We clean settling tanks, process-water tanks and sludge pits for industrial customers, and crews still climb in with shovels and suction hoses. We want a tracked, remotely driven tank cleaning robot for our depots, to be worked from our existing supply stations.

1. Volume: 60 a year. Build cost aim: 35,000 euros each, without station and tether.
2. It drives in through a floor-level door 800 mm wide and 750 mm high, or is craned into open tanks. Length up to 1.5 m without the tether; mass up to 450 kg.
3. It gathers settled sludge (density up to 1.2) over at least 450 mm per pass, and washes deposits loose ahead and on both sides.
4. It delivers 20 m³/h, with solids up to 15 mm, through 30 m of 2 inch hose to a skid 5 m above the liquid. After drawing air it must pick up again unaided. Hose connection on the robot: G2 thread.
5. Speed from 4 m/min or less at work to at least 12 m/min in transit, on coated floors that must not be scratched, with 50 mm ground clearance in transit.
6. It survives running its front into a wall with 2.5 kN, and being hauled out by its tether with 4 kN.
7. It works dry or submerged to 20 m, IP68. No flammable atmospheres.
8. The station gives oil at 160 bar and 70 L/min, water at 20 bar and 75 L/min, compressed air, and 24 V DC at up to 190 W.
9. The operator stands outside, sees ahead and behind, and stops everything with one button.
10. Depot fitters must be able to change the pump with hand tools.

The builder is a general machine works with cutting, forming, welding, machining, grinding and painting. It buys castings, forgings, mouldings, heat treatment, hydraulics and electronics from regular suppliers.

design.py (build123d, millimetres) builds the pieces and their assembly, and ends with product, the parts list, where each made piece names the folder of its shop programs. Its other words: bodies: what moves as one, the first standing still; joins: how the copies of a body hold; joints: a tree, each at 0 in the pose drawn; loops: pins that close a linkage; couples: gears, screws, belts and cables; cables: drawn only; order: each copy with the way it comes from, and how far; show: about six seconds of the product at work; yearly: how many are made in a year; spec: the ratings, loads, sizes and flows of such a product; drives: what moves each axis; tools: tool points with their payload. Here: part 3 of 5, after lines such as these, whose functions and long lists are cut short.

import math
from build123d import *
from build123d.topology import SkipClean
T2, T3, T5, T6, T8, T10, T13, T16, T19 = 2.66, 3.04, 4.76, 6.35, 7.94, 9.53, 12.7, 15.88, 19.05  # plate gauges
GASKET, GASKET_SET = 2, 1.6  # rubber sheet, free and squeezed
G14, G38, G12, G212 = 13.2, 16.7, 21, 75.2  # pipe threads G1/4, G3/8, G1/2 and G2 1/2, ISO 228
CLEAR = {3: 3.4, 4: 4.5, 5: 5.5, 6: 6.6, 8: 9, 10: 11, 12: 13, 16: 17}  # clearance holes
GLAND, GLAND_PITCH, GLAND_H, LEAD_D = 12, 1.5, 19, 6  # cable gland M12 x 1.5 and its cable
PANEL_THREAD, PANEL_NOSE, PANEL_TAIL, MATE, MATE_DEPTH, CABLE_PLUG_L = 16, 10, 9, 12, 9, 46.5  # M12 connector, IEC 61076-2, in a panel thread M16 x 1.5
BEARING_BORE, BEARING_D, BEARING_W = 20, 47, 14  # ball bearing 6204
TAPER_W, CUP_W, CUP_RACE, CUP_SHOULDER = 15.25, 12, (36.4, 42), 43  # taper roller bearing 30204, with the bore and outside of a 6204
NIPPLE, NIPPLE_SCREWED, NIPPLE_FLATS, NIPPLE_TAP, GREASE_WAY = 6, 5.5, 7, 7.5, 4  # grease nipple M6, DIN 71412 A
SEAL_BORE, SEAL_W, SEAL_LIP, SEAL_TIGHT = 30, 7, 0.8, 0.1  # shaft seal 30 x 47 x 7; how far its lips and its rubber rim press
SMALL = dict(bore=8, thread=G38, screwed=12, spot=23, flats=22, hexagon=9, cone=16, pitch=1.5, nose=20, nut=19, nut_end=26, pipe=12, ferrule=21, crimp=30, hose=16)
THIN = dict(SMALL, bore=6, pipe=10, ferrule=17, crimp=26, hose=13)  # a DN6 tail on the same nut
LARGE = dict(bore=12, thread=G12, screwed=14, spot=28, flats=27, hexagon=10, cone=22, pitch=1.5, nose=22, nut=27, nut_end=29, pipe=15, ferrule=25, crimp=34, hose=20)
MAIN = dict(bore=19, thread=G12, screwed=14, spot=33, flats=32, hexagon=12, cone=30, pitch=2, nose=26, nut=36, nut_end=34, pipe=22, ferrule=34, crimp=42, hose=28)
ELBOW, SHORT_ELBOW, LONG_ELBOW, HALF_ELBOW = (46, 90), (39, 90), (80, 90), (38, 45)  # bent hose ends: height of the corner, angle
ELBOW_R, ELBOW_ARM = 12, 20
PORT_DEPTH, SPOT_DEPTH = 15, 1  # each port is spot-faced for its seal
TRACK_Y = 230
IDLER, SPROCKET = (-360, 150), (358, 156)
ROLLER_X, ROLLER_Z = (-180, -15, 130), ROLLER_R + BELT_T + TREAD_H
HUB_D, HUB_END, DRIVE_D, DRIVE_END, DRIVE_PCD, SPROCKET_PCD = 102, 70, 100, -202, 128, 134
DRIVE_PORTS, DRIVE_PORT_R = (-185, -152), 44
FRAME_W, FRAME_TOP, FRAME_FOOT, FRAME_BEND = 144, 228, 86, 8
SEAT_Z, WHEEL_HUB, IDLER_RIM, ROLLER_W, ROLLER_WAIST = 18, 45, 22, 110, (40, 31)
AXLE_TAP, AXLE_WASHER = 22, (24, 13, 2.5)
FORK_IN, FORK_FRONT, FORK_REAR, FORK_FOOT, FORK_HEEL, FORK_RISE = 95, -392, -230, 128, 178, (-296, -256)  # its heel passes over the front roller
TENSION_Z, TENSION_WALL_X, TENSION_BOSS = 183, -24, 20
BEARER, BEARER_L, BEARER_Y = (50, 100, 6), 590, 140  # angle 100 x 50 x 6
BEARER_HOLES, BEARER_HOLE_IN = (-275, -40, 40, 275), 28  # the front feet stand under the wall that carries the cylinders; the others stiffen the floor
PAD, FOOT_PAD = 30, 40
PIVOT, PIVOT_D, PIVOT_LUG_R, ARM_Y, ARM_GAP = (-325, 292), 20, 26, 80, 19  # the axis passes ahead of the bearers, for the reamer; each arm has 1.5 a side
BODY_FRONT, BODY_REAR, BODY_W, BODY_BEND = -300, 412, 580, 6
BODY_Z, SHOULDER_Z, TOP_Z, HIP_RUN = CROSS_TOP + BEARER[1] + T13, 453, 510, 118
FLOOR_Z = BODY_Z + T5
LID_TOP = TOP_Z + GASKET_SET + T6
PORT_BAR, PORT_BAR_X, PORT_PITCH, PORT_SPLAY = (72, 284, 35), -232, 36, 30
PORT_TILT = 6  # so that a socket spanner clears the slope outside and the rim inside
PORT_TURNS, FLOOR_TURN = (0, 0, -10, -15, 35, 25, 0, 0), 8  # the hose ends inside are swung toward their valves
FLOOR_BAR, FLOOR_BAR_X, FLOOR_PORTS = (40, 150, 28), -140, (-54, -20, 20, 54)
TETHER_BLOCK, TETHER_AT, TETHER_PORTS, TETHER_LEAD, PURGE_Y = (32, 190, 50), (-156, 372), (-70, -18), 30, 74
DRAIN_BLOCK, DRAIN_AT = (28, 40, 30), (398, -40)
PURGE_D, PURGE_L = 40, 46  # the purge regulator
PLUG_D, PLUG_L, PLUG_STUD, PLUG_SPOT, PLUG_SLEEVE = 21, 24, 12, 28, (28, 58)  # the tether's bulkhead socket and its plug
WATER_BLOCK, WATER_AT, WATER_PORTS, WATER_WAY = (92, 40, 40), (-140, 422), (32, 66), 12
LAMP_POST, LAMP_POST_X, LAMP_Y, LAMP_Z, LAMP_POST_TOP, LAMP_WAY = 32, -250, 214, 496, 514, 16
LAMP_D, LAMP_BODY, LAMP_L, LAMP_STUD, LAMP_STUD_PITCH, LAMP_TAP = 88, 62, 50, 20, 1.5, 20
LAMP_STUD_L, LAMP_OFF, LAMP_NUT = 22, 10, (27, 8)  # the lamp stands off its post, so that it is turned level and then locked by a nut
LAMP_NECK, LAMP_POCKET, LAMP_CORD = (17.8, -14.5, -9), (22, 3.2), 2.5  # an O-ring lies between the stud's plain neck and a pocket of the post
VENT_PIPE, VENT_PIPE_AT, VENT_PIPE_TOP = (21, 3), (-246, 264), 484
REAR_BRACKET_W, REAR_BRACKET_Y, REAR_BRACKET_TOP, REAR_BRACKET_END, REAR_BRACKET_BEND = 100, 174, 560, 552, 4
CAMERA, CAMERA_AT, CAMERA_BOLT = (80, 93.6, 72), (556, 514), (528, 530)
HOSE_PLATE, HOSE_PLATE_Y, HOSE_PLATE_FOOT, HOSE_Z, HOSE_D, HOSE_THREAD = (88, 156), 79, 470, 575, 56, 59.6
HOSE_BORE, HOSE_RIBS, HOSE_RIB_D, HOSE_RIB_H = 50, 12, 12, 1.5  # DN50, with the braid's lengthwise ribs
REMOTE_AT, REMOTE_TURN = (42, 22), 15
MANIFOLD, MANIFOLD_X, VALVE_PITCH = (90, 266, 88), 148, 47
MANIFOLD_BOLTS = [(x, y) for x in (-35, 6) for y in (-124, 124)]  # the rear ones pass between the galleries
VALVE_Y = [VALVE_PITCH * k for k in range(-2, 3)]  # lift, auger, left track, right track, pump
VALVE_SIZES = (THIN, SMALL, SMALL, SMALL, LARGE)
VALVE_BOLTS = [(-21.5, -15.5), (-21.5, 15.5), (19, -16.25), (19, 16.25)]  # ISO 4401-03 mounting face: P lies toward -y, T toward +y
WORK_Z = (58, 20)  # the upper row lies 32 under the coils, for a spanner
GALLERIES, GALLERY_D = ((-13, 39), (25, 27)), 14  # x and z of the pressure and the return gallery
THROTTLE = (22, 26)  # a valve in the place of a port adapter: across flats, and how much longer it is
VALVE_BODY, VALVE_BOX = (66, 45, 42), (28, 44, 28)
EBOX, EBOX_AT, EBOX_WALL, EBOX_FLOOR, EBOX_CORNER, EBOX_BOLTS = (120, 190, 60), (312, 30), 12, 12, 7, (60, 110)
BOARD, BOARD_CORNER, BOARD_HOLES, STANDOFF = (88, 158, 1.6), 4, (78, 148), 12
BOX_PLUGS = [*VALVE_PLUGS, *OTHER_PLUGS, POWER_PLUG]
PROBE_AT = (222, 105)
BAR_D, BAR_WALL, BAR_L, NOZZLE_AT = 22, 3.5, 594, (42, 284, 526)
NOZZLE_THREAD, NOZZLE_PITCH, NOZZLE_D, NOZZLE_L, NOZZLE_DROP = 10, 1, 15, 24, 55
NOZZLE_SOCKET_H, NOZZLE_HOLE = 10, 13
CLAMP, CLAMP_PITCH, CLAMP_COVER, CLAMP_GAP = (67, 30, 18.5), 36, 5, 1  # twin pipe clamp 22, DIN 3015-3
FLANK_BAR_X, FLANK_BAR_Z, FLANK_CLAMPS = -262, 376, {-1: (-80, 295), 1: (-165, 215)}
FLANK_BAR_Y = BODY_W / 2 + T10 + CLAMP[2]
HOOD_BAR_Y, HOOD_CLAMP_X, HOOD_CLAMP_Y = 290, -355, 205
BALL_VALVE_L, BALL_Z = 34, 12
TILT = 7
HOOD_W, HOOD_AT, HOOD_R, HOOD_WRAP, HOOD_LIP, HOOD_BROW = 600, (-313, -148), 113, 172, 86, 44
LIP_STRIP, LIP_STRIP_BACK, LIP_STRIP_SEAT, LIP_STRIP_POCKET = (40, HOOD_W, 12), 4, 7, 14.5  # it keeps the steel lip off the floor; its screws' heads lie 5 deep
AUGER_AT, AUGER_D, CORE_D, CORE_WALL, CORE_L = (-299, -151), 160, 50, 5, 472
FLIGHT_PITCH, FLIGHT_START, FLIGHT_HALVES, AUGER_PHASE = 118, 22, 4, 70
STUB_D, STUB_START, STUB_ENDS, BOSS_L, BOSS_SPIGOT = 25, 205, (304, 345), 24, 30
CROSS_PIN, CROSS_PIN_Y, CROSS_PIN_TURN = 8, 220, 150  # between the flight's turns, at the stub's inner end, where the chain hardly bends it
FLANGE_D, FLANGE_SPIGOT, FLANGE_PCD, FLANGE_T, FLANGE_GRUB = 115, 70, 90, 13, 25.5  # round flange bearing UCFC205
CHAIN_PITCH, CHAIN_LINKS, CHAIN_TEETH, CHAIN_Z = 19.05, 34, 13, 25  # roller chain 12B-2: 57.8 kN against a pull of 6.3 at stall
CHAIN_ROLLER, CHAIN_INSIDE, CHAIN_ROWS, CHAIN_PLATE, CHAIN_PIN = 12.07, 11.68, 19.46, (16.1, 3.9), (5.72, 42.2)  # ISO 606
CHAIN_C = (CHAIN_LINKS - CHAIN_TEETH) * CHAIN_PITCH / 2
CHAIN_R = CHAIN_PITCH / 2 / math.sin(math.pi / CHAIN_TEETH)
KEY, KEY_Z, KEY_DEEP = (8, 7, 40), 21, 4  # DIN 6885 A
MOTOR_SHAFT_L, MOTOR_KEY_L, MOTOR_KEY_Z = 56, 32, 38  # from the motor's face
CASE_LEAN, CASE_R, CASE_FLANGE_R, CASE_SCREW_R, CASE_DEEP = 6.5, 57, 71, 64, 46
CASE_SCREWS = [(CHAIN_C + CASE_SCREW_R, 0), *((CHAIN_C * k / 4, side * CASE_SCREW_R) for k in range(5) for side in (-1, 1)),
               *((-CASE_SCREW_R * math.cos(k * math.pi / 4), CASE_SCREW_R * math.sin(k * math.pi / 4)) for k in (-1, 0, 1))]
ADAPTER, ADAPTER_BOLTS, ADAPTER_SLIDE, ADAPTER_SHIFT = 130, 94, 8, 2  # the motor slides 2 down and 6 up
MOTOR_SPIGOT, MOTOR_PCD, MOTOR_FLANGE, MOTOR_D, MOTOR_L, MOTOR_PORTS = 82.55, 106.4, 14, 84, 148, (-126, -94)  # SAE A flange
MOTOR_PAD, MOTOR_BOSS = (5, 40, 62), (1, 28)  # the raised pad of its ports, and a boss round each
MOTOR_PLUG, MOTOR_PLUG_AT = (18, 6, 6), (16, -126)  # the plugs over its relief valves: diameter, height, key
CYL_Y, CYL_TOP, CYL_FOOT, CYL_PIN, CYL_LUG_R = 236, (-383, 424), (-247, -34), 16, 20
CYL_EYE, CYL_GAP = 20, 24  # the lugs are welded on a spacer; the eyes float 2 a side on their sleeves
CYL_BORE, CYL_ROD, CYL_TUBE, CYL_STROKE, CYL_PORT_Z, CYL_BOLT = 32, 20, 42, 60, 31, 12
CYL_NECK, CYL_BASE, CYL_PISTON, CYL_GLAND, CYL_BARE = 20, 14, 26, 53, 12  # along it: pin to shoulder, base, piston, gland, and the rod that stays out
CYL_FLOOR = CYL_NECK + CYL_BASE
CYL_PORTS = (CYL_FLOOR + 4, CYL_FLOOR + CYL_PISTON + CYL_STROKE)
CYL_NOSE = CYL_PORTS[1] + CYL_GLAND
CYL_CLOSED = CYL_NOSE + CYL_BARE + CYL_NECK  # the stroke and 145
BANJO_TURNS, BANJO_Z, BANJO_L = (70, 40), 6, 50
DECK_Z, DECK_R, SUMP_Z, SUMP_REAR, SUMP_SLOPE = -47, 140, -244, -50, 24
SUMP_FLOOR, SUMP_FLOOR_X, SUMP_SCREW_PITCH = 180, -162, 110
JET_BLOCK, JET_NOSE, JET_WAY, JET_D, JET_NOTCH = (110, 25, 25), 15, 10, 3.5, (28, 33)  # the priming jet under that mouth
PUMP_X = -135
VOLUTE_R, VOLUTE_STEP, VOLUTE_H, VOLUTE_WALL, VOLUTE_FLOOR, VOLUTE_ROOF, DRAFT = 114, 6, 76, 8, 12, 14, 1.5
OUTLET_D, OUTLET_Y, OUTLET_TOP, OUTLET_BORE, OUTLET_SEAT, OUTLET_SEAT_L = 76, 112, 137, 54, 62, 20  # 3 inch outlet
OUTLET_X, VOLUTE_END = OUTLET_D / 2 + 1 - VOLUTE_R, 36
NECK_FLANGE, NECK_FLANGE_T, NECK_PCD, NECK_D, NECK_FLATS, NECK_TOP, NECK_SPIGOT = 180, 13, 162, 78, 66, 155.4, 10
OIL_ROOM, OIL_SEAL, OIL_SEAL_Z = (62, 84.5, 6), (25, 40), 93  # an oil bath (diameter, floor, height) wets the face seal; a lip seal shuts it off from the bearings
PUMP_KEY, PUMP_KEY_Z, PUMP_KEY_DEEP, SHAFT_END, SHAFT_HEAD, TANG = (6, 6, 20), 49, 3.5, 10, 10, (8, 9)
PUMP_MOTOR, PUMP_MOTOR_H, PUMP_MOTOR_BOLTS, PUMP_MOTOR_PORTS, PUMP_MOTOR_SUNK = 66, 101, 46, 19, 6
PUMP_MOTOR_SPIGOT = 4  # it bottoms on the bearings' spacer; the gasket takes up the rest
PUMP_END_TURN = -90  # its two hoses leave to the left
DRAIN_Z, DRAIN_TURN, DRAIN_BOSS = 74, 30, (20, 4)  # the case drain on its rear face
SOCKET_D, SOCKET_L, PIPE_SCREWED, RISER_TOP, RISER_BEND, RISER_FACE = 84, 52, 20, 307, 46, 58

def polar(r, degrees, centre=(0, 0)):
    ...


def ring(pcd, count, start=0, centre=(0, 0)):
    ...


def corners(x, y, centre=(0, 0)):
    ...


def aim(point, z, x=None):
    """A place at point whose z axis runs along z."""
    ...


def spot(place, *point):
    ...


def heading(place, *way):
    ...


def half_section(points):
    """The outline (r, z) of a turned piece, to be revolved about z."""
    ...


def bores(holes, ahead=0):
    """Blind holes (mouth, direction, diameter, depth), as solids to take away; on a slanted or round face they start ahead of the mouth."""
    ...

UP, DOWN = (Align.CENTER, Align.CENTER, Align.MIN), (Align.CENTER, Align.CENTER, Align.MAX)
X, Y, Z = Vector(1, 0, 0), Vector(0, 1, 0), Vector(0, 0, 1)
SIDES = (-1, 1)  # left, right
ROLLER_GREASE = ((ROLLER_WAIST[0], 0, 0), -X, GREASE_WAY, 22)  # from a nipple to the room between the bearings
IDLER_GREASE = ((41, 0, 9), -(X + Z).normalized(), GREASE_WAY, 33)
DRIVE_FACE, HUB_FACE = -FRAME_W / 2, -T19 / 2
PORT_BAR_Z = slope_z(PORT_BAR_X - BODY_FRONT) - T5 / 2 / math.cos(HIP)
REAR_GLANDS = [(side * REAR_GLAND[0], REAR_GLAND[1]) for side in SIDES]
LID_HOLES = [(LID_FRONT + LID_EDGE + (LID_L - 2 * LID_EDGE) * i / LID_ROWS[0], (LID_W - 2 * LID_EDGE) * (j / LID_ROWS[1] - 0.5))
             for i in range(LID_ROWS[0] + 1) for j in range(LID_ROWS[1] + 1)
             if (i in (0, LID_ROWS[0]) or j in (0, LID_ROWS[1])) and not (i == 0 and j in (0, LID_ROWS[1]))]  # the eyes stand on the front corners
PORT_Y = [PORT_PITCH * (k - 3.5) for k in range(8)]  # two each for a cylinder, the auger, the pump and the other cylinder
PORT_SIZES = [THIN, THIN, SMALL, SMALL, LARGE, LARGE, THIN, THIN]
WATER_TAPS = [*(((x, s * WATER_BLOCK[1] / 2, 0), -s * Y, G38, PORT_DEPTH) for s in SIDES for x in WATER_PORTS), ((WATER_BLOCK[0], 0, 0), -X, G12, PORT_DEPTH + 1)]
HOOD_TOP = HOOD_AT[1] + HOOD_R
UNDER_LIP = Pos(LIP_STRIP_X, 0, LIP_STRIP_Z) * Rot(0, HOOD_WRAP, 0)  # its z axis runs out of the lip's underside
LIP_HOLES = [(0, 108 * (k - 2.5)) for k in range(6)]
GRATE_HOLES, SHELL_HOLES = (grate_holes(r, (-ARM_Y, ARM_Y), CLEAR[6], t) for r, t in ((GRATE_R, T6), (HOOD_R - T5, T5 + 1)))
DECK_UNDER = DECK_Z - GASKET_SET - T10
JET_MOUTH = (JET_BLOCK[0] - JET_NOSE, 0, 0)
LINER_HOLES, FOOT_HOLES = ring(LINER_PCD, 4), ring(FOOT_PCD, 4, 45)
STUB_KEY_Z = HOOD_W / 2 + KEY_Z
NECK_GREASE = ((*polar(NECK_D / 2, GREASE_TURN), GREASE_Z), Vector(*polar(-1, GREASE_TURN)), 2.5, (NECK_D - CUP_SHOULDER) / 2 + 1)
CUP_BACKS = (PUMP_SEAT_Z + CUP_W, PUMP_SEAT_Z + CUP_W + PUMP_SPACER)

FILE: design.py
def make_taper_cone():
    bore, front, (small, large) = BEARING_BORE / 2, TAPER_W - BEARING_W, (d / 2 - 0.04 for d in CUP_RACE)
    with BuildPart() as cone:
        revolve(half_section([(bore, front), (small + (large - small) * front / CUP_W, front), (large, CUP_W), (16.5, CUP_W + 1), (16.5, TAPER_W), (bore, TAPER_W)]), axis=Axis.Z)
    return cone.part


def grease_fitting(head):
    with BuildPart() as fitting:
        with BuildSketch():
            RegularPolygon(NIPPLE_FLATS / 2, 6, major_radius=False)
        extrude(amount=3)
        revolve(half_section([(0, -NIPPLE_SCREWED), (NIPPLE / 2, -NIPPLE_SCREWED), (NIPPLE / 2, 3), *head]), axis=Axis.Z)
    return fitting.part


def make_grease_nipple():
    return grease_fitting([(2.5, 4.4), (2.5, 5.8), (3.25, 6.8), (3.25, 7.9), (1.6, 10.5), (0, 10.5)])


def make_grease_relief():
    return grease_fitting([(2, 3), (2, 6), (0, 6)])


def make_oil_seal():
    inner, outer = (d / 2 for d in OIL_SEAL)
    with BuildPart() as seal:
        revolve(half_section([(inner, 0), (outer, 0), (outer, SEAL_W), (outer - 2, SEAL_W), (outer - 2, 2), (inner + 3, 2), (inner + 3, SEAL_W - 1), (inner, SEAL_W - 1)]), axis=Axis.Z)
    return seal.part


def make_o_ring(seal, bore):
    floor, cord, z, width = seal
    with BuildPart() as o_ring:
        with Locations((0, 0, z + width / 2)):
            Torus((floor + bore) / 4, cord / 2)
    return o_ring.part


def make_gland():
    with BuildPart() as gland:
        with BuildSketch():
            RegularPolygon(7, 6, major_radius=False)
        extrude(amount=4.6)
        revolve(half_section([(0, -6), (GLAND / 2, -6), (GLAND / 2, 8), (7, 8), (7, GLAND_H - 3), (4.5, GLAND_H), (0, GLAND_H)]), axis=Axis.Z)
        Hole(LEAD_D / 2 + 0.1)
    return gland.part


def make_lamp_nut():
    with BuildPart() as nut:
        with BuildSketch():
            RegularPolygon(LAMP_NUT[0] / 2, 6, major_radius=False)
            Circle(LAMP_STUD / 2, mode=Mode.SUBTRACT)
        extrude(amount=LAMP_NUT[1])
    return nut.part


def make_plug(d, key, length, collar=0, height=0):
    with BuildPart() as plug:
        Cylinder(d / 2, length, align=DOWN)
        if collar:
            Cylinder(collar / 2, height, align=UP)
        with BuildSketch(Plane.XY.offset(height)):
            RegularPolygon(key / 2, 6, major_radius=False)
        extrude(amount=-length / 2, mode=Mode.SUBTRACT)
    return plug.part


def make_eye_bolt():
    with BuildPart() as bolt:
        revolve(half_section([(0, -25), (4, -25), (4, 0), (9, 0), (9, 2), (6, 6), (0, 6)]), axis=Axis.Z)
        with Locations(Location((0, 0, 18), (0, 90, 0))):
            Torus(13, 3.5)
    return bolt.part


def make_adapter(size, flats=None, longer=0):
    """A port adapter, or a valve of the same build with a longer hexagon."""
    with BuildPart() as adapter:
        add(bores([((0, 0, 0), -Z, size["thread"], size["screwed"]), ((0, 0, 0), Z, size["flats"], 2), ((0, 0, 0), Z, size["cone"], size["nose"] + longer)]))
        with BuildSketch(Plane.XY.offset(2)):
            RegularPolygon((flats or size["flats"]) / 2, 6, major_radius=False)
        extrude(amount=size["hexagon"] + longer - 2)
        Hole(min(size["bore"], size["thread"] - 7) / 2)
    return adapter.part


def swivel_nut(size):
    with BuildPart() as nut:
        with BuildSketch(Plane.XY.offset(size["hexagon"] + 2)):
            RegularPolygon(size["nut"] / 2, 6, major_radius=False)
        extrude(amount=size["nut_end"] - size["hexagon"] - 2)
        Cylinder(size["cone"] / 2, size["nose"], align=UP, mode=Mode.SUBTRACT)
    return nut.part


def make_straight_end(size):
    with BuildPart() as end:
        add(swivel_nut(size))
        add(bores([((0, 0, size["nut_end"]), Z, size["pipe"], 4), ((0, 0, size["nut_end"] + 4), Z, size["ferrule"], size["crimp"] - 4)]))
        Hole(min(size["bore"], size["pipe"] - 4) / 2)
    return end.part


def elbow_arm(bend):
    """The place at a bent hose end's corner; its z axis runs into the hose."""
    return Pos(0, 0, bend[0]) * Rot(0, bend[1], 0)


def make_elbow_end(size, bend):
    arm = elbow_arm(bend)
    with BuildPart() as end:
        add(swivel_nut(size))
        with BuildLine() as path:
            FilletPolyline((0, 0, size["nose"]), arm.position, spot(arm, 0, 0, ELBOW_ARM), radius=ELBOW_R)
        with BuildSketch(Plane.XY.offset(size["nose"])):
            Circle(size["pipe"] / 2)
        sweep(path=path.wire())
        add(bores([(spot(arm, 0, 0, ELBOW_ARM), heading(arm, 0, 0, 1), size["ferrule"], size["crimp"])]))
    return end.part


TEE_ARM, TEE_BODY = 22, 14  # swivel run tee L10, ISO 8434-1: from its middle to each cone's end, and across its body
TEE_MIDDLE = Pos(0, 0, SMALL["nose"] + TEE_ARM)
TEE_SEATS = [TEE_MIDDLE * Rot(0, turn, 0) * Pos(0, 0, TEE_ARM - SMALL["nose"]) for turn in (0, 90)]  # run, branch
TEE_CONES = [(spot(at, 0, 0, SMALL["hexagon"]), heading(at, 0, 0, 1), SMALL["cone"], SMALL["nose"] - SMALL["hexagon"]) for at in TEE_SEATS]


def make_swivel_tee():
    body, ways = ([(TEE_MIDDLE.position, way, d, TEE_ARM) for way in (-Z, Z, X)] for d in (TEE_BODY, SMALL["bore"]))
    with BuildPart() as tee:
        add(swivel_nut(SMALL))
        add(bores(body + TEE_CONES))
        add(bores(ways), mode=Mode.SUBTRACT)
    return tee.part


def make_banjo():
    with BuildPart() as banjo:
        revolve(half_section([(0, -8), (G14 / 2, -8), (G14 / 2, 0), (9, 0), (11, 2), (11, 10), (9, 12), (0, 12)]), axis=Axis.Z)
        with BuildSketch(Plane.XY.offset(12)):
            RegularPolygon(8.5, 6, major_radius=False)
        extrude(amount=7)
        add(bores([((0, 0, BANJO_Z), X, 9, BANJO_L), ((24, 0, BANJO_Z), X, THIN["ferrule"], BANJO_L - 24)]))
    return banjo.part

def make_ball_valve():
    with BuildPart() as valve:
        Cylinder(G38 / 2, 9, align=DOWN)
        with BuildSketch():
            RegularPolygon(10.5, 6, major_radius=False)
        extrude(amount=BALL_VALVE_L)
        add(bores([((0, 9, BALL_Z), Y, 12, 8)]))
        add(bores([((0, 0, BALL_VALVE_L), -Z, G38, 12), ((0, 0, -9), Z, 8, BALL_VALVE_L + 9), ((0, 0, BALL_Z), Y, 7.1, 18)]), mode=Mode.SUBTRACT)
        with Locations((0, 0, BALL_Z)):
            Sphere(7.05, mode=Mode.SUBTRACT)
    return valve.part


def make_ball_valve_lever():
    with BuildPart() as lever:
        with BuildSketch(Plane.XZ.offset(-17.1)):
            with Locations((16, BALL_Z)):
                SlotOverall(46, 14)
        extrude(amount=-5)
        add(bores([((0, 0, BALL_Z), Y, 7, 18)]))
        with Locations((0, 0, BALL_Z)):
            Sphere(7)
        add(bores([((-8, 0, BALL_Z), X, 8, 16)]), mode=Mode.SUBTRACT)
    return lever.part


def make_clamp_half():
    with BuildPart() as half:
        with Locations((0, 0, -CLAMP_GAP / 2)):
            Box(*CLAMP[:2], CLAMP[2] - CLAMP_GAP / 2, align=DOWN)
        add(bores([((s * CLAMP_PITCH / 2, -CLAMP[1], 0), Y, BAR_D - 0.06, 2 * CLAMP[1]) for s in SIDES]), mode=Mode.SUBTRACT)
        Hole(CLEAR[8] / 2)
    return half.part


def make_clamp_cover():
    with BuildPart() as cover:
        Box(*CLAMP[:2], CLAMP_COVER, align=UP)
        chamfer(cover.edges().group_by(Axis.Z)[-1].filter_by(Axis.X), 3)
        Hole(CLEAR[8] / 2)
    return cover.part


FLANGE_GRUB_TAP = ((17, 0, FLANGE_GRUB), -X, 6, 4.5)


def make_flange_housing():
    with BuildPart() as housing:
        revolve(half_section([(17.1, -4), (19.5, -4), (19.5, -2.5), (22, -2.5), (22, -6), (26, -6), (26, -10), (FLANGE_SPIGOT / 2, -10), (FLANGE_SPIGOT / 2, 0), (FLANGE_D / 2, 0), (FLANGE_D / 2, 8), (37, 10), (34, 21), (26, 21), (26, 16), (17.1, 16)]), axis=Axis.Z)
        with Locations(*ring(FLANGE_PCD, 4, 45)):
            Cylinder(11, FLANGE_T, align=UP)
            Cylinder(6, 3 * FLANGE_T, mode=Mode.SUBTRACT)
        add(bores([((x, y, FLANGE_T), Z, 26, 10) for x, y in ring(FLANGE_PCD, 4, 45)]), mode=Mode.SUBTRACT)
    return housing.part


def make_flange_insert():
    with BuildPart() as insert:
        revolve(half_section([(STUB_D / 2, -7), (17, -7), (17, 30), (STUB_D / 2, 30)]), axis=Axis.Z)
        add(bores([((18, 0, FLANGE_GRUB), -X, 6, 8)]), mode=Mode.SUBTRACT)
    return insert.part


CHAIN_HUB, CHAIN_HUB_END, CHAIN_TOOTH, CHAIN_TIP, CHAIN_GRUB_Z, CHAIN_KEYWAY = 50, 24.5, 10.8, 87.5, 19.8, 15.8


def make_chain_sprocket():
    with BuildPart() as sprocket:
        with BuildSketch(*(Plane.XY.offset(side * CHAIN_ROWS / 2) for side in SIDES)):
            Circle(CHAIN_TIP / 2)
            with PolarLocations(CHAIN_R, CHAIN_TEETH):
                Circle(CHAIN_ROLLER / 2 + 0.07, mode=Mode.SUBTRACT)
                Polygon((-2.4, -5.6), (6, -9.4), (6, 9.4), (-2.4, 5.6), align=None, mode=Mode.SUBTRACT)
        extrude(amount=CHAIN_TOOTH / 2, both=True)
        with Locations((0, 0, CHAIN_HUB_END)):
            Cylinder(CHAIN_HUB / 2, CHAIN_HUB_END + CHAIN_ROWS / 2, align=DOWN)
        with BuildSketch():
            Circle(STUB_D / 2)
            Rectangle(CHAIN_KEYWAY, KEY[0], align=(Align.MIN, Align.CENTER))
        extrude(amount=CHAIN_HUB_END, both=True, mode=Mode.SUBTRACT)
        add(bores([((0, 0, CHAIN_GRUB_Z), X, 6, CHAIN_HUB)]), mode=Mode.SUBTRACT)
    return sprocket.part


def chain_pins():
    """The pins, one pitch apart, clockwise from the side of the auger's sprocket."""
    run, step, pins = CHAIN_C / CHAIN_PITCH, 360 / CHAIN_TEETH, []
    for k in range(CHAIN_LINKS // 2):
        pins.append((k * CHAIN_PITCH, CHAIN_R) if k < run else polar(CHAIN_R, 90 - (k - run) * step, (CHAIN_C, 0)))
    return pins + [(CHAIN_C - x, -y) for x, y in pins]


def make_chain():
    pins, (high, thick) = chain_pins(), CHAIN_PLATE
    outer, middle = (CHAIN_ROWS + CHAIN_INSIDE + thick) / 2, CHAIN_ROWS - CHAIN_INSIDE
    with BuildPart() as chain:
        for z, t in ((-outer, thick), (0, middle), (outer, thick)):  # the plates beside and between the two rows
            with BuildSketch(Plane.XY.offset(z)):
                for a, b in zip(pins, pins[1:] + pins[:1]):
                    with Locations(((a[0] + b[0]) / 2, (a[1] + b[1]) / 2)):
                        Rectangle(math.dist(a, b), 0.7 * high, rotation=math.degrees(math.atan2(b[1] - a[1], b[0] - a[0])))
                with Locations(*pins):
                    Circle(high / 2)
            extrude(amount=t / 2, both=True)
        with Locations(*pins):
            Cylinder(CHAIN_ROLLER / 2, 2 * outer)
            Cylinder(CHAIN_PIN[0] / 2, CHAIN_PIN[1])
    return chain.part


MOTOR_TAPS = [((MOTOR_D / 2 + MOTOR_PAD[0] + MOTOR_BOSS[0], 0, z), -X, G38, PORT_DEPTH) for z in MOTOR_PORTS]
MOTOR_REACH = T13 + T8  # from the motor's face to the outside of the hood


def make_auger_motor():
    with BuildPart() as motor:
        with BuildSketch():
            RectangleRounded(102, 102, 13, rotation=45)
            with Locations(*ring(MOTOR_PCD, 4)):
                Circle(CLEAR[10] / 2 + 0.5, mode=Mode.SUBTRACT)
        extrude(amount=-MOTOR_FLANGE)
        revolve(half_section([(0, -80), (MOTOR_D / 2, -80), (MOTOR_D / 2, -56), (MOTOR_D / 2 - 2, -54), (MOTOR_D / 2 - 2, 0), (MOTOR_SPIGOT / 2, 0), (MOTOR_SPIGOT / 2, 6), (22, 6), (22, 14), (0, 14)]), axis=Axis.Z)
        for start, end, less in ((-78, 8 - MOTOR_L, 0), (8 - MOTOR_L, -MOTOR_L, 4)):  # valve housing and end cover
            with BuildSketch(Plane.XY.offset(start)) as block:
                Rectangle(MOTOR_D - less, MOTOR_D - less)
                chamfer(block.vertices(), 17)
            extrude(amount=end - start)
        with BuildSketch(Plane.XY.offset(-MOTOR_L)):
            with Locations(*corners(46, 46)):
                RegularPolygon(6.5, 6, major_radius=False)
        extrude(amount=-6)
        with Locations((MOTOR_D / 2, 0, sum(MOTOR_PORTS) / 2 + 1)):
            Box(*MOTOR_PAD, align=(Align.MIN, Align.CENTER, Align.CENTER))
        add(bores([(mouth, way, MOTOR_BOSS[1], MOTOR_BOSS[0] + MOTOR_PAD[0]) for mouth, way, _, _ in MOTOR_TAPS]))
        for side in SIDES:
            with BuildSketch(Plane((MOTOR_PLUG_AT[0], side * MOTOR_D / 2, MOTOR_PLUG_AT[1]), z_dir=side * Y)):
                Circle(MOTOR_PLUG[0] / 2)
                RegularPolygon(MOTOR_PLUG[2] / 2, 6, major_radius=False, mode=Mode.SUBTRACT)
            extrude(amount=MOTOR_PLUG[1])
        add(bores(MOTOR_TAPS + [((0, 0, 14), -Z, STUB_D + 0.1, 50)]), mode=Mode.SUBTRACT)
    return motor.part


def make_auger_motor_shaft():
    with BuildPart() as shaft:
        add(bores([((0, 0, -35.9), Z, STUB_D, 35.9 + MOTOR_SHAFT_L)]))
        with BuildSketch(Plane.YZ.offset(STUB_D / 2 - KEY_DEEP)):
            with Locations((0, MOTOR_KEY_Z)):
                SlotOverall(MOTOR_KEY_L, KEY[0], rotation=90)
        extrude(amount=KEY[1])
    return shaft.part


PUMP_MOTOR_TAPS = [((s * PUMP_MOTOR_PORTS, 0, PUMP_MOTOR_H), -Z, G12, PORT_DEPTH) for s in SIDES] + [((PUMP_MOTOR / 2 - 1 + DRAIN_BOSS[1], 0, DRAIN_Z), -X, G14, 9)]


def make_pump_motor():
    with BuildPart() as motor:
        for start, end, less in ((0, 14, 0), (14, 88, 2), (88, PUMP_MOTOR_H, 0)):  # flange, gear housing, port cover
            with BuildSketch(Plane.XY.offset(start)) as block:
                Rectangle(PUMP_MOTOR - less, PUMP_MOTOR - less)
                chamfer(block.vertices(), 7 - less)
            extrude(amount=end - start)
        Cylinder(BEARING_D / 2 - 0.03, PUMP_MOTOR_SPIGOT, align=DOWN)
        add(bores([(*PUMP_MOTOR_TAPS[-1][:2], *DRAIN_BOSS)]))
        with Locations(*((x, y, PUMP_MOTOR_H) for x, y in corners(PUMP_MOTOR_BOLTS, PUMP_MOTOR_BOLTS))):
            CounterBoreHole(CLEAR[6] / 2, 5.5, PUMP_MOTOR_SUNK)
        add(bores(PUMP_MOTOR_TAPS + [((0, 0, -PUMP_MOTOR_SPIGOT), Z, 22.1, 50), ((0, 0, 19.95), Z, 32.1, 30.1)]), mode=Mode.SUBTRACT)
    return motor.part


def make_pump_motor_shaft():
    with BuildPart() as shaft:
        with Locations((0, 0, -PUMP_MOTOR_SPIGOT - 1)):
            Cylinder(11, 50.9, align=UP)
            Box(20, TANG[0] - 0.1, TANG[1], align=DOWN)
        add(bores([((0, 0, 20), Z, 32, 30)]))  # its gear
    return shaft.part


def cylinder_eye(x, neck):
    with BuildPart() as eye:
        with BuildSketch(Plane.XZ):
            with Locations((x, 0)):
                Circle(CYL_PIN)
                Rectangle(abs(neck), 22, align=(Align.MIN if neck > 0 else Align.MAX, Align.CENTER))
                Circle(CYL_PIN / 2, mode=Mode.SUBTRACT)
        extrude(amount=CYL_EYE / 2, both=True)
    return eye.part


CYL_TAPS = [((x, 0, CYL_PORT_Z), -Z, G14, 9) for x in CYL_PORTS]


def make_cylinder_barrel():
    with BuildPart() as barrel:
        add(bores([((CYL_NECK, 0, 0), X, CYL_TUBE, CYL_NOSE - CYL_NECK)]))
        chamfer(barrel.edges().filter_by(GeomType.CIRCLE), 2)
        with BuildSketch(Plane.YZ.offset(CYL_NOSE - 10)):  # the joint of its screwed gland
            Circle(CYL_TUBE / 2)
            Circle(CYL_TUBE / 2 - 1, mode=Mode.SUBTRACT)
        extrude(amount=1.5, mode=Mode.SUBTRACT)
        add(bores([((x, 0, 0), Z, 20, CYL_PORT_Z) for x in CYL_PORTS]))
        add(cylinder_eye(0, CYL_NECK + 1))
        add(bores([((CYL_FLOOR, 0, 0), X, CYL_BORE, CYL_STROKE + CYL_PISTON), ((CYL_FLOOR, 0, 0), X, CYL_ROD + 0.1, CYL_NOSE), *CYL_TAPS]), mode=Mode.SUBTRACT)
    return barrel.part


def make_cylinder_rod():
    with BuildPart() as rod:
        add(bores([((CYL_FLOOR, 0, 0), X, CYL_BORE - 0.1, CYL_PISTON), ((CYL_FLOOR, 0, 0), X, CYL_ROD, CYL_CLOSED - CYL_NECK - CYL_FLOOR + 2)]))
        add(cylinder_eye(CYL_CLOSED, -CYL_NECK))
    return rod.part


RISER_FOOT = OUTLET_TOP + SOCKET_L
NIPPLE_L = RISER_TOP - RISER_FACE - RISER_FOOT
PIPE_BORE, TAIL_L = 64, 104


def make_riser_nipple():
    r, thread = OUTLET_D / 2, G212 / 2
    with BuildPart() as nipple:
        revolve(half_section([(PIPE_BORE / 2, -PIPE_SCREWED), (thread, -PIPE_SCREWED), (thread, 0), (r, 0), (r, NIPPLE_L), (thread, NIPPLE_L), (thread, NIPPLE_L + PIPE_SCREWED), (PIPE_BORE / 2, NIPPLE_L + PIPE_SCREWED)]), axis=Axis.Z)
    return nipple.part


ELBOW_TAPS = [((0, 0, -RISER_FACE), Z, G212, PIPE_SCREWED + 1), ((RISER_FACE, 0, 0), -X, G212, PIPE_SCREWED + 1)]


def make_riser_elbow():
    with BuildPart() as elbow:
        with BuildLine() as path:
            FilletPolyline((0, 0, -RISER_FACE), (0, 0, 0), (RISER_FACE, 0, 0), radius=RISER_BEND)
        with BuildSketch(Plane.XY.offset(-RISER_FACE)):
            Circle(SOCKET_D / 2 - 1)
            Circle(PIPE_BORE / 2, mode=Mode.SUBTRACT)
        sweep(path=path.wire())
        add(bores([(mouth, way, SOCKET_D + 2, 7) for mouth, way, _, _ in ELBOW_TAPS]))  # beads
        add(bores(ELBOW_TAPS), mode=Mode.SUBTRACT)
    return elbow.part


def make_hose_tail():
    r = HOSE_D / 2
    with BuildPart() as tail:
        revolve(half_section([(0, -PIPE_SCREWED), (G212 / 2, -PIPE_SCREWED), (G212 / 2, 0), (38, 0), (38, 58), (r, 58), (r, 80), (r + 4, 80), (r + 4, TAIL_L - 3), (r + 1, TAIL_L), (0, TAIL_L)]), axis=Axis.Z)
        with BuildSketch(Plane.XY.offset(60)):
            RegularPolygon(36, 6, major_radius=False)
        extrude(amount=16)
        Hole(HOSE_BORE / 2)
    return tail.part


HOSE_END_L, CAMLOCK_L = 48, 105


def make_hose_end():
    r = HOSE_D / 2
    with BuildPart() as end:
        revolve(half_section([(0, -T10 - 20), (HOSE_THREAD / 2, -T10 - 20), (HOSE_THREAD / 2, 0), (40, 0), (40, 5), (r, 5), (r, 24), (r + 4, 24), (r + 4, HOSE_END_L - 3), (r + 1, HOSE_END_L), (0, HOSE_END_L)]), axis=Axis.Z)
        with BuildSketch(Plane.XY.offset(5)):
            RegularPolygon(34, 6, major_radius=False)
        extrude(amount=14)
        Hole(HOSE_BORE / 2)
    return end.part


def make_camlock():
    with BuildPart() as adapter:
        revolve(half_section([(0, 0), (33, 0), (33, 44), (31.5, 46), (31.5, 66), (27, 70), (27, 78), (31.5, 82), (31.5, CAMLOCK_L - 4), (28, CAMLOCK_L), (0, CAMLOCK_L)]), axis=Axis.Z)
        with BuildSketch():
            RegularPolygon(34, 8, major_radius=False)
        extrude(amount=20)
        add(bores([((0, 0, 0), Z, HOSE_THREAD, 23), ((0, 0, 0), Z, 48, CAMLOCK_L)]), mode=Mode.SUBTRACT)
    return adapter.part


LENS_D = 60


def make_lamp():
    r, body, (neck, low, high) = LAMP_D / 2, LAMP_BODY / 2, LAMP_NECK
    stud = [(0, -LAMP_STUD_L), (LAMP_STUD / 2, -LAMP_STUD_L), (LAMP_STUD / 2, low), (neck / 2, low), (neck / 2, high), (LAMP_STUD / 2, high), (LAMP_STUD / 2, 0)]
    with BuildPart() as lamp:
        revolve(half_section([*stud, (body - 6, 0), (body, 6), (body, LAMP_L - 20), (r, LAMP_L - 16), (r, LAMP_L - 2), (r - 2, LAMP_L), (LENS_D / 2 + 2, LAMP_L), (LENS_D / 2 - 1, LAMP_L - 3), (LENS_D / 2 - 1, LAMP_L - 5.2),
                              (LENS_D / 2, LAMP_L - 5.2), (LENS_D / 2, LAMP_L - 9), (0, LAMP_L - 9)]), axis=Axis.Z)
        with Locations(*((x, y, LAMP_L) for x, y in ring(LAMP_D - 13, 6))):  # the bezel's screws
            Cylinder(2.8, 1.5, align=UP)
        add(bores([((0, 0, -LAMP_STUD_L), Z, 10, 10)]), mode=Mode.SUBTRACT)
    return lamp.part


def make_lamp_panel():
    with BuildPart() as panel:
        Cylinder(LENS_D / 2, 3, align=UP)
    return panel.part


def make_lamp_lenses(camera=False):
    with BuildPart() as lenses:
        Cylinder(LENS_D / 2, 0.5, align=UP)
        with Locations(*ring(42, 9, 10), *ring(18, 3, 30)):
            Cone(5.5, 4, 2.5, align=UP)
        if camera:  # its lens looks out between the three inner lights
            Cylinder(3, 3, align=UP)
    return lenses.part


CAMERA_TAPS = [((CAMERA_BOLT[0] - CAMERA_AT[0], s * CAMERA[1] / 2, CAMERA_BOLT[1] - CAMERA_AT[1]), -s * Y, 8, 15) for s in SIDES]


def rear_unit(window):
    with BuildPart() as unit:
        Box(*CAMERA)
        fillet(unit.edges().filter_by(Axis.Y), 5)
        with BuildSketch(Plane.YZ.offset(CAMERA[0] / 2)):
            RectangleRounded(*window)
        extrude(amount=-3, mode=Mode.SUBTRACT)
        add(bores(CAMERA_TAPS), mode=Mode.SUBTRACT)
    return unit.part


def make_camera():
    return rear_unit((44, 44, 21))


def make_rear_lamp():
    return rear_unit((76, 50, 6))


def make_purge_regulator():
    with BuildPart() as regulator:
        revolve(half_section([(0, -SMALL["screwed"]), (G38 / 2, -SMALL["screwed"]), (G38 / 2, 0), (SMALL["flats"] / 2, 0), (SMALL["flats"] / 2, 14), (PURGE_D / 2, 16),
                              (PURGE_D / 2, PURGE_L - 14), (8, PURGE_L - 12), (8, PURGE_L), (0, PURGE_L)]), axis=Axis.Z)
        with BuildSketch(Plane.XY.offset(2)):
            RegularPolygon(SMALL["flats"] / 2 + 1, 6, major_radius=False)
        extrude(amount=10)
        Hole(3)
    return regulator.part


def make_supply_socket():
    with BuildPart() as socket:
        with BuildSketch():
            RegularPolygon(PLUG_D / 2, 6, major_radius=False)
        extrude(amount=6)
        revolve(half_section([(0, -PLUG_STUD), (GLAND / 2, -PLUG_STUD), (GLAND / 2, 6), (PLUG_D / 2 - 0.5, 6), (PLUG_D / 2 - 0.5, PLUG_L - 1), (PLUG_D / 2 - 1.5, PLUG_L), (0, PLUG_L)]), axis=Axis.Z)
        add(bores([((x, y, PLUG_L), -Z, 2, 12) for x, y in ring(13, 9) + ring(5, 3)]), mode=Mode.SUBTRACT)
    return socket.part


def make_supply_plug():
    (d, length), r = PLUG_SLEEVE, PLUG_D / 2 - 0.5
    with BuildPart() as plug:
        revolve(half_section([(0, PLUG_L), (r, PLUG_L), (r, 8), (d / 2, 8), (d / 2, length - 16), (r, length), (0, length)]), axis=Axis.Z)
    return plug.part


def make_box_socket():
    with BuildPart() as socket:
        add(bores([((0, 0, -PANEL_TAIL), Z, PANEL_THREAD, PANEL_TAIL + PANEL_NOSE), ((0, 0, 0), -Z, 20, 3)]))
        with BuildSketch(Plane.XY.offset(PANEL_NOSE)):
            Circle(MATE / 2)
            Circle(8.4 / 2, mode=Mode.SUBTRACT)
            with Locations((0, 4.2)):  # the keyway
                Rectangle(0.9, 0.7)
        extrude(amount=-MATE_DEPTH, mode=Mode.SUBTRACT)
    return socket.part


def make_box_plug():
    tip = 0.5 - MATE_DEPTH
    with BuildPart() as plug:
        revolve(half_section([(0, 0.5), (4.35, 0.5), (4.35, tip), (MATE / 2, tip), (MATE / 2, 0), (10, 0), (10, 5.5), (9.5, 5.5), (9.5, CABLE_PLUG_L - 10), (8.7, CABLE_PLUG_L - 10), (8.7, CABLE_PLUG_L), (0, CABLE_PLUG_L)]), axis=Axis.Z)
    return plug.part


def make_vent_valve():
    d = VENT_PIPE[0]
    with BuildPart() as elbow:
        with BuildLine() as path:
            FilletPolyline((0, 0, 0), (0, 0, 18), (22, 0, 18), radius=15)
        with BuildSketch():
            Circle(d / 2 + 1.5)
        sweep(path=path.wire())
        add(bores([((0, 0, 0), Z, d + 6, 4), ((20, 0, 18), X, d + 6, 10)]))
    return elbow.part


def make_leak_probe():
    with BuildPart() as probe:
        Box(PAD, 22, 14, align=UP)
        Hole(CLEAR[8] / 2)
        with Locations(*((PAD / 2 + 3, s * 6, 14) for s in SIDES)):  # its two pins reach down to the floor
            Cylinder(4, 12, align=DOWN)
            Cylinder(1.5, 14 + T13 - 2, align=DOWN)
    return probe.part


REMOTE_BASE, REMOTE_TOP = (150, 88, 46), (168, 100, 36)
REMOTE_H = REMOTE_BASE[2] + REMOTE_TOP[2]


def make_remote_base():
    with BuildPart() as base:
        for z, less in ((0, 12), (REMOTE_BASE[2], 0)):
            with BuildSketch(Plane.XY.offset(z)):
                RectangleRounded(REMOTE_BASE[0] - less, REMOTE_BASE[1] - less, 10)
        loft(ruled=True)
        add(bores([((8 - REMOTE_BASE[0] / 2, 0, REMOTE_BASE[2] / 2), -X, 20, 7)]))  # the cap of its charging socket
    return base.part


def make_remote_top():
    with BuildPart() as top:
        with BuildSketch(Plane.XY.offset(REMOTE_BASE[2])):
            RectangleRounded(*REMOTE_TOP[:2], 12)
        extrude(amount=REMOTE_TOP[2])
        chamfer(top.edges().group_by(Axis.Z)[-1], 4)
        add(bores([((-REMOTE_TOP[0] / 2, y, REMOTE_BASE[2] + 15), -X, 15, 2) for y in (-28, -8, 12)]))  # a button and two lamps
    return top.part


def make_remote_guard():
    length, width, rail = REMOTE_TOP[0] - 8, REMOTE_TOP[1] - 8, REMOTE_H + 26
    with BuildPart() as guard:
        with BuildSketch(Plane.XY.offset(REMOTE_H)):
            RectangleRounded(length - 36, width, 4)
        extrude(amount=3)
        with Locations(*((x, y, REMOTE_H) for x, y in corners(length - 48, width - 8))):
            Box(12, 8, rail - REMOTE_H, align=UP)
        with BuildSketch(Plane.XY.offset(rail)):
            RectangleRounded(length + 16, width + 6, 14)
            RectangleRounded(length - 4, width - 16, 6, mode=Mode.SUBTRACT)
        extrude(amount=9)
        with Locations(*((s * 34, 0, REMOTE_H + 3) for s in SIDES)):  # the two sticks
            Cone(17, 6, 12, align=UP)
            Cylinder(6, 32, align=UP)
    return guard.part


def make_remote_grip():
    with BuildPart() as grip:
        with BuildSketch(Plane.XZ):
            with Locations((-REMOTE_TOP[0] / 2 - 11, REMOTE_H + 29)):
                RectangleRounded(14, 17, 5)
        extrude(amount=36, both=True)
    return grip.part


def make_stop_button():
    with BuildPart() as button:
        revolve(half_section([(0, 0), (6, 0), (6, 5), (12, 5), (12, 11), (8, 14), (0, 14)]), axis=Axis.Z)
    return button.part


# ================================================================ where the copies stand
HEAD = Pos(PIVOT[0], 0, PIVOT[1]) * Rot(0, TILT, 0)
PUMP = HEAD * Pos(PUMP_X, 0, DECK_Z)
DECK = HEAD * Pos(PUMP_X, 0, DECK_UNDER)
SUMP = HEAD * Pos(SUMP_FLOOR_X, 0, SUMP_Z - T5)
JET = HEAD * Pos(PUMP_X, 0, SUMP_Z + JET_BLOCK[2] / 2)
GRATE_SCREWS = [HEAD * aim(mouth, -way) for mouth, way, _, _ in GRATE_HOLES]
CASE = HEAD * aim((AUGER_AT[0], -HOOD_W / 2, AUGER_AT[1]), -Y, (math.sin(math.radians(CASE_LEAN)), 0, math.cos(math.radians(CASE_LEAN))))
AUGER_START = (-math.cos(math.radians(AUGER_PHASE)), 0, -math.sin(math.radians(AUGER_PHASE)))
AUGER_HALVES = [HEAD * aim((AUGER_AT[0], 0, AUGER_AT[1]), side * Y, AUGER_START) for side in SIDES]
FLIP = Rot(180, 0, 0)
TRACKS = [Pos(0, side * TRACK_Y, 0) for side in SIDES]


def facing(side, x, y, z):
    """A place whose z axis points to that side, and whose y axis points up."""
    return aim((x, y, z), side * Y, -side * X)


WHEELS = [facing(side, x, side * TRACK_Y, z) for side in SIDES for x, z in (IDLER, *((x, ROLLER_Z) for x in ROLLER_X))]
IDLERS, ROLLERS = WHEELS[::4], [at for k, at in enumerate(WHEELS) if k % 4]
WHEEL_WALLS = [FRAME_W if k % 4 else FORK_IN + 2 * T10 for k in range(len(WHEELS))]
DRIVES = [facing(side, SPROCKET[0], side * TRACK_Y, SPROCKET[1]) for side in SIDES]


def at_both_ends(wheels, z):
    return [wheel * end * Pos(0, 0, z) for wheel in wheels for end in (Pos(), FLIP)]


AXLE_BOLTS = [at for k, (wheel, wall) in enumerate(zip(WHEELS, WHEEL_WALLS)) for at in at_both_ends([wheel], wall / 2 + AXLE_WASHER[2] * bool(k % 4))]
SLEEVES = at_both_ends(WHEELS, SEAT_Z + BEARING_W)
NIPPLES = [at * aim(way[0], -way[1]) for at, way in (*((wheel, ROLLER_GREASE if k % 4 else IDLER_GREASE) for k, wheel in enumerate(WHEELS)), (PUMP, NECK_GREASE))]
DRIVE_BOLTS = [drive * Pos(x, y, DRIVE_FACE - T16) * FLIP for drive in DRIVES for x, y in ring(DRIVE_PCD, 6, 30)]
SPROCKET_BOLTS = [drive * Pos(x, y, T19 / 2) for drive in DRIVES for x, y in ring(SPROCKET_PCD, 6)]
FORK_BRIDGES = [track * aim((FORK_REAR - T16 - 4, 0, TENSION_Z), X, Y) for track in TRACKS]
TENSIONERS = [track * aim((TENSION_WALL_X, 0, TENSION_Z), X, side * Y) for side, track in zip(SIDES, TRACKS)]
BEARERS = [aim((0, side * BEARER_Y, BODY_Z - T13), -Z, side * X) for side in SIDES]
BODY_FEET = [Pos(x, side * (BEARER_Y - BEARER_HOLE_IN), BODY_Z - T13) for side in SIDES for x in BEARER_HOLES]
BODY_BOLTS = [foot * Pos(0, 0, -BEARER[2]) * FLIP for foot in BODY_FEET]
PIVOT_LUGS = [Pos(0, side * ARM_Y + s * (ARM_GAP + T13) / 2, 0) for side in SIDES for s in SIDES]
PIVOT_PINS = [facing(side, PIVOT[0], side * (ARM_Y - ARM_GAP / 2 - T13), PIVOT[1]) for side in SIDES]

PAD_TOP = FLOOR_Z + T13
BLOCK = Pos(MANIFOLD_X, 0, PAD_TOP)
BOX = Pos(*EBOX_AT, PAD_TOP)
COVER = BOX * Pos(0, 0, EBOX[2] + GASKET_SET)
FLOOR_PADS = [Pos(x, y, FLOOR_Z) for x, y in (*((MANIFOLD_X + x, y) for x, y in MANIFOLD_BOLTS), *corners(*EBOX_BOLTS, EBOX_AT), PROBE_AT)]
VALVES = [BLOCK * Pos(0, y, MANIFOLD[2]) for y in VALVE_Y]
VALVE_SCREWS = [valve * Pos(x, y, VALVE_BODY[2]) for valve in VALVES for x, y in VALVE_BOLTS]
TETHER = Pos(BODY_REAR + T5 / 2, *TETHER_AT)
SUPPLY_SOCKET, PURGE = (TETHER * aim((TETHER_BLOCK[0] / 2 - SPOT_DEPTH, y, 0), X) for y in (TETHER_LEAD, PURGE_Y))
WATER = Pos(BODY_REAR + T5, *WATER_AT)
DRAIN = Pos(*DRAIN_AT, BODY_Z - DRAIN_BLOCK[2] / 2)
REAR_UNITS = [Pos(CAMERA_AT[0], side * REAR_BRACKET_Y, CAMERA_AT[1]) for side in SIDES]
REAR_BOLTS = [facing(s, CAMERA_BOLT[0], side * REAR_BRACKET_Y + s * REAR_BRACKET_W / 2, CAMERA_BOLT[1]) for side in SIDES for s in SIDES]
LAMPS = [aim((LAMP_POST_X - LAMP_POST / 2 - LAMP_OFF, side * LAMP_Y, LAMP_Z), -X, Z) for side in SIDES]
GLANDS = [aim((BODY_REAR + T5, y, z), X) for y, z in REAR_GLANDS]
BOX_SOCKETS = [COVER * Pos(x, y, 0) for x, y in BOX_PLUGS]
REMOTE = Pos(*REMOTE_AT, LID_TOP) * Rot(0, 0, REMOTE_TURN)
HOSE_END = aim((BODY_REAR + T5, HOSE_PLATE_Y, HOSE_Z), -X, Z)
CAMLOCK = aim((BODY_REAR + T5 + T10, HOSE_PLATE_Y, HOSE_Z), X, Z)

BARS = [*(aim((FLANK_BAR_X, side * FLANK_BAR_Y, FLANK_BAR_Z), (0, side * math.cos(math.radians(NOZZLE_DROP)), -math.sin(math.radians(NOZZLE_DROP))), X) for side in SIDES),
        HEAD * aim((HOOD_CLAMP_X - CLAMP_PITCH / 2, HOOD_BAR_Y, HOOD_TOP + T10 + CLAMP[2]), (-math.cos(math.radians(NOZZLE_DROP)), 0, -math.sin(math.radians(NOZZLE_DROP))), -Y)]
NOZZLE_SOCKETS = [bar * Pos(x, 0, BAR_D / 2) for bar in BARS for x in NOZZLE_AT]
NOZZLES = [at * Pos(0, 0, NOZZLE_SOCKET_H) for at in NOZZLE_SOCKETS]
CLAMP_PADS = [*(aim((x, side * BODY_W / 2, FLANK_BAR_Z + CLAMP_PITCH / 2), side * Y, Z) for side in SIDES for x in FLANK_CLAMPS[side]),
              *(HEAD * Pos(HOOD_CLAMP_X, side * HOOD_CLAMP_Y, HOOD_TOP) for side in SIDES)]
CLAMP_MIDDLES = [at * Pos(0, 0, T10 + CLAMP[2]) for at in CLAMP_PADS]
CLAMP_COVERS = [at * Pos(0, 0, CLAMP[2]) for at in CLAMP_MIDDLES]
BALL_VALVES = [facing(side, FLANK_BAR_X + BAR_L, side * FLANK_BAR_Y, FLANK_BAR_Z) * Rot(0, side * -90, 0) * Rot(0, 0, side * -90) for side in SIDES]
PLUGS = [bar * aim((0, 0, 0), -X) for bar in BARS]
GALLERY_PLUGS = [BLOCK * aim((x, MANIFOLD[1] / 2 - SPOT_DEPTH, z), Y) for x, z in GALLERIES]

CYL_FOOT_AT = spot(HEAD, CYL_FOOT[0], 0, CYL_FOOT[1])
CYL_WAY = CYL_FOOT_AT - Vector(CYL_TOP[0], 0, CYL_TOP[1])
CYL_OUT = CYL_WAY.length - CYL_CLOSED


def cylinder_angle(length):
    """The angle at the lift axis between a cylinder's two eyes, when they lie this far apart."""
    top, foot = math.dist(CYL_TOP, PIVOT), math.hypot(*CYL_FOOT)
    return math.degrees(math.acos((top**2 + foot**2 - length**2) / (2 * top * foot)))


# The pistons end the lift: from 4 degrees below the floor to 20 above it.
LIFT_RANGE = [math.trunc(10 * (cylinder_angle(CYL_WAY.length) - cylinder_angle(CYL_CLOSED + out))) / 10 for out in (CYL_STROKE, 0)]
CYLINDERS = [aim((CYL_TOP[0], side * CYL_Y, CYL_TOP[1]), Y.cross(CYL_WAY), CYL_WAY) for side in SIDES]
CYL_EYES = [facing(side, x, side * CYL_Y, z) for x, z in (CYL_TOP, (CYL_FOOT_AT.X, CYL_FOOT_AT.Z)) for side in SIDES]
CYL_BOLTS, CYL_NUTS = ([at * turn * Pos(0, 0, CYL_GAP / 2 + T10) for at in CYL_EYES] for turn in (FLIP, Pos()))
CYL_LUG_Y = [side * CYL_Y + s * (CYL_GAP + T10) / 2 for side in SIDES for s in SIDES]
BANJOS = [at * Pos(x, 0, CYL_PORT_Z) * Rot(0, 0, 180 - side * turn) for side, at in zip(SIDES, CYLINDERS) for x, turn in zip(CYL_PORTS, BANJO_TURNS)]

FLANGES = [CASE * Pos(0, 0, -T8) * FLIP, CASE * Pos(0, 0, T8 - HOOD_W)]
FLANGE_SCREWS, FLANGE_NUTS = ([at * Pos(x, y, FLANGE_T) for x, y in ring(FLANGE_PCD, 4, 45)] for at in FLANGES)
FLANGE_BOLTS = [at * Pos(0, 0, -FLANGE_T - T8) * FLIP for at in FLANGE_NUTS]

INSERTS = [at * Rot(0, 0, side * 90) for side, at in zip(SIDES, FLANGES)]
BOSSES = [half * Rot(0, 0, side * CROSS_PIN_TURN) for side, half in zip(SIDES, AUGER_HALVES)]
CROSS_PINS = [at * aim((-CORE_D / 2, 0, CROSS_PIN_Y), X) for at in BOSSES]
DRIVE_STUB = CASE * Pos(0, 0, -HOOD_W / 2) * Rot(0, 0, 90)
ADAPTER_AT = CASE * Pos(CHAIN_C, 0, -MOTOR_REACH)
MOTOR_SHAFT = ADAPTER_AT * Rot(0, 0, 90 - 180 / CHAIN_TEETH)
CHAIN_WHEELS = [DRIVE_STUB * Pos(0, 0, HOOD_W / 2 + CHAIN_Z) * FLIP, MOTOR_SHAFT * Pos(0, 0, MOTOR_REACH + CHAIN_Z) * FLIP]
KEYS = [DRIVE_STUB * aim((STUB_D / 2 - KEY_DEEP, 0, STUB_KEY_Z), X, Z), PUMP * aim((BEARING_BORE / 2 - PUMP_KEY_DEEP, 0, PUMP_KEY_Z), X, Z)]
BEARING_GRUBS = [at * aim((STUB_D / 2 + 6, 0, FLANGE_GRUB), X) for at in INSERTS]
CHAIN_GRUBS = [at * aim((STUB_D / 2 - KEY_DEEP + KEY[1] + 10, 0, CHAIN_GRUB_Z), X) for at in CHAIN_WHEELS]
ADAPTER_SCREWS, ADAPTER_WASHERS = ([ADAPTER_AT * Pos(x, y, z) * turn for x, y in corners(ADAPTER_BOLTS, ADAPTER_BOLTS)] for z, turn in ((MOTOR_REACH, Pos()), (0, FLIP)))
MOTOR_SCREWS = [ADAPTER_AT * Pos(x, y, -MOTOR_FLANGE) * FLIP for x, y in ring(MOTOR_PCD, 4)]
PUMP_BEARINGS = [PUMP * Pos(0, 0, z) * turn for z, turn in zip(CUP_BACKS, (FLIP, Pos()))]
PUMP_MOTOR_AT = PUMP * Pos(0, 0, NECK_TOP + GASKET_SET)
DRAIN_BANJO = PUMP_MOTOR_AT * aim(PUMP_MOTOR_TAPS[-1][0], X, -Z) * Rot(0, 0, DRAIN_TURN)
RISER = PUMP * Pos(OUTLET_X, OUTLET_Y, 0)
HOSE_TAIL = RISER * aim((RISER_FACE, 0, RISER_TOP), X, Z)


def plumb(degrees):
    """Downward, swung to the right."""
    return -Z.rotate(Axis.X, degrees)


# Hose ends. Each is (its adapter's seat, size, its bend or None if it is straight).
PORTS = Pos(PORT_BAR_X, 0, PORT_BAR_Z) * Rot(0, PORT_TILT, 0)
FRONT_OUT = [(PORTS * aim((SPOT_DEPTH - PORT_BAR[0] / 2, y, 0), -X, plumb(-PORT_SPLAY)), size, ELBOW) for y, size in zip(PORT_Y, PORT_SIZES)]
FRONT_IN = [(PORTS * aim((PORT_BAR[0] / 2 - SPOT_DEPTH, y, 0), X, plumb(turn)), size, None if size is THIN else HALF_ELBOW) for y, size, turn in zip(PORT_Y, PORT_SIZES, PORT_TURNS)]
TEE_RUNS, TEE_BRANCHES = ([(place * seat * Rot(0, 0, 180), THIN, bend) for place, _, _ in FRONT_IN[:2]] for seat, bend in zip(TEE_SEATS, (None, ELBOW)))  # two tees share the lift's oil between the cylinders
TEE_ENDS = TEE_BRANCHES + TEE_RUNS
FLOOR_IN, FLOOR_OUT = ([(aim((FLOOR_BAR_X, y, BODY_Z + T5 / 2 + s * (FLOOR_BAR[2] / 2 - SPOT_DEPTH)), s * Z, X) * Rot(0, 0, turn), SMALL, ELBOW) for y in FLOOR_PORTS] for s, turn in ((1, FLOOR_TURN), (-1, 0)))
WORK = [[(BLOCK * aim((SPOT_DEPTH - MANIFOLD[0] / 2, y, z), -X, Y), size, None) for z in WORK_Z] for y, size in zip(VALVE_Y, VALVE_SIZES)]
THROTTLE_AT = WORK[0][0][0]  # in the line to the cylinders' rod sides
WORK[0][0] = (THROTTLE_AT * Pos(0, 0, THROTTLE[1]), THIN, None)
TRAVEL = [(aim(spot(drive, 0, DRIVE_PORT_R, z), Z, -X), SMALL, ELBOW) for side, drive in zip(SIDES, DRIVES) for z in DRIVE_PORTS[::side]]
AUGER_ENDS = [(ADAPTER_AT * aim(mouth, X, (0, -0.9, -0.45)), SMALL, ELBOW) for mouth, _, _, _ in MOTOR_TAPS]
PUMP_ENDS = [(PUMP_MOTOR_AT * Pos(s * PUMP_MOTOR_PORTS, 0, PUMP_MOTOR_H) * Rot(0, 0, PUMP_END_TURN), LARGE, ELBOW) for s in SIDES]
SUPPLY = [(BLOCK * aim((x, SPOT_DEPTH - MANIFOLD[1] / 2, z), -Y, X), LARGE, bend) for (x, z), bend in zip(GALLERIES, (LONG_ELBOW, ELBOW))]
TETHER_IN, TETHER_OUT = ([(TETHER * aim((s * (TETHER_BLOCK[0] / 2 - SPOT_DEPTH), y, 0), s * X, Y), size, None) for y in TETHER_PORTS] for s, size in ((-1, LARGE), (1, MAIN)))
DRAIN_IN, DRAIN_OUT = ((DRAIN * aim((s * (DRAIN_BLOCK[0] / 2 - SPOT_DEPTH), 0, 0), s * X, Y), size, None) for s, size in ((-1, THIN), (1, SMALL)))
*WATER_OUT, WATER_MAIN = ((WATER * aim(Vector(mouth) + way * SPOT_DEPTH, -way, Z), MAIN if d == G12 else SMALL, None) for mouth, way, d, _ in WATER_TAPS)
WATER_IN = [*((at * Pos(0, 0, BALL_VALVE_L), SMALL, None) for at in BALL_VALVES), (aim(spot(BARS[2], BAR_L, 0, 0), -Y, heading(HEAD, 0, 0, 1)), SMALL, SHORT_ELBOW)]
JET_IN = (JET * aim(Vector(JET_MOUTH) - X * SPOT_DEPTH, X, Z), SMALL, SHORT_ELBOW)
FITTINGS = {
    "Lift elbow": FRONT_OUT[:2] + FRONT_OUT[6:] + TEE_BRANCHES,
    "Port elbow": FRONT_OUT[2:4],
    "Floor elbow": FLOOR_OUT + FLOOR_IN + TRAVEL,
    "Large elbow": FRONT_OUT[4:6] + PUMP_ENDS + SUPPLY[1:],
    "Long elbow": SUPPLY[:1],
    "Motor elbow": AUGER_ENDS,
    "Water elbow": [WATER_IN[2], JET_IN],
    "Half elbow": FRONT_IN[2:4],
    "Large half elbow": FRONT_IN[4:6],
    "Thin hose end": [*FRONT_IN[6:], *WORK[0], DRAIN_IN, *TEE_RUNS],
    "Hose end": [*WORK[1], *WORK[2], *WORK[3], *WATER_OUT, *WATER_IN[:2], DRAIN_OUT],
    "Large hose end": WORK[4] + TETHER_IN,
    "Tether hose end": [*TETHER_OUT, WATER_MAIN],
    "Swivel tee": FRONT_IN[:2],
}
ON_VALVES = {"Lowering throttle": WORK[0][:1]}
ADAPTERS = {name: [end for kind in FITTINGS.values() for end in kind if end[1]["cone"] == size["cone"] and all(end is not other for other in (WORK[0][0], *TEE_ENDS))]
            for name, size in (("Port adapter", SMALL), ("Large adapter", LARGE), ("Tether adapter", MAIN))}


def copies(piece, places):
    return [place * piece for place in places]


def fittings(name):
    _, size, bend = FITTINGS[name][0]
    return copies(make_elbow_end(size, bend) if bend else make_straight_end(size), [place for place, _, _ in FITTINGS[name]])


def adapters(name):
    return copies(make_adapter(ADAPTERS[name][0][1]), [place for place, _, _ in ADAPTERS[name]])


def on(place, points, z=0):
    return [place * Pos(x, y, z) for x, y in points]


LID_SCREWS = on(Pos(), LID_HOLES, LID_TOP)
LIP_SCREWS = on(HEAD * UNDER_LIP, LIP_HOLES, LIP_STRIP_SEAT)
MANIFOLD_SCREWS = on(BLOCK, MANIFOLD_BOLTS, MANIFOLD[2])
BOX_WASHERS = on(BOX, corners(*EBOX_BOLTS), EBOX_FLOOR)
STANDOFFS = on(BOX, corners(*BOARD_HOLES), EBOX_FLOOR)
CASE_BOLTS = on(CASE, CASE_SCREWS, GASKET_SET + T3)
LINER_SCREWS = on(PUMP, LINER_HOLES, VOLUTE_FLOOR + T8)
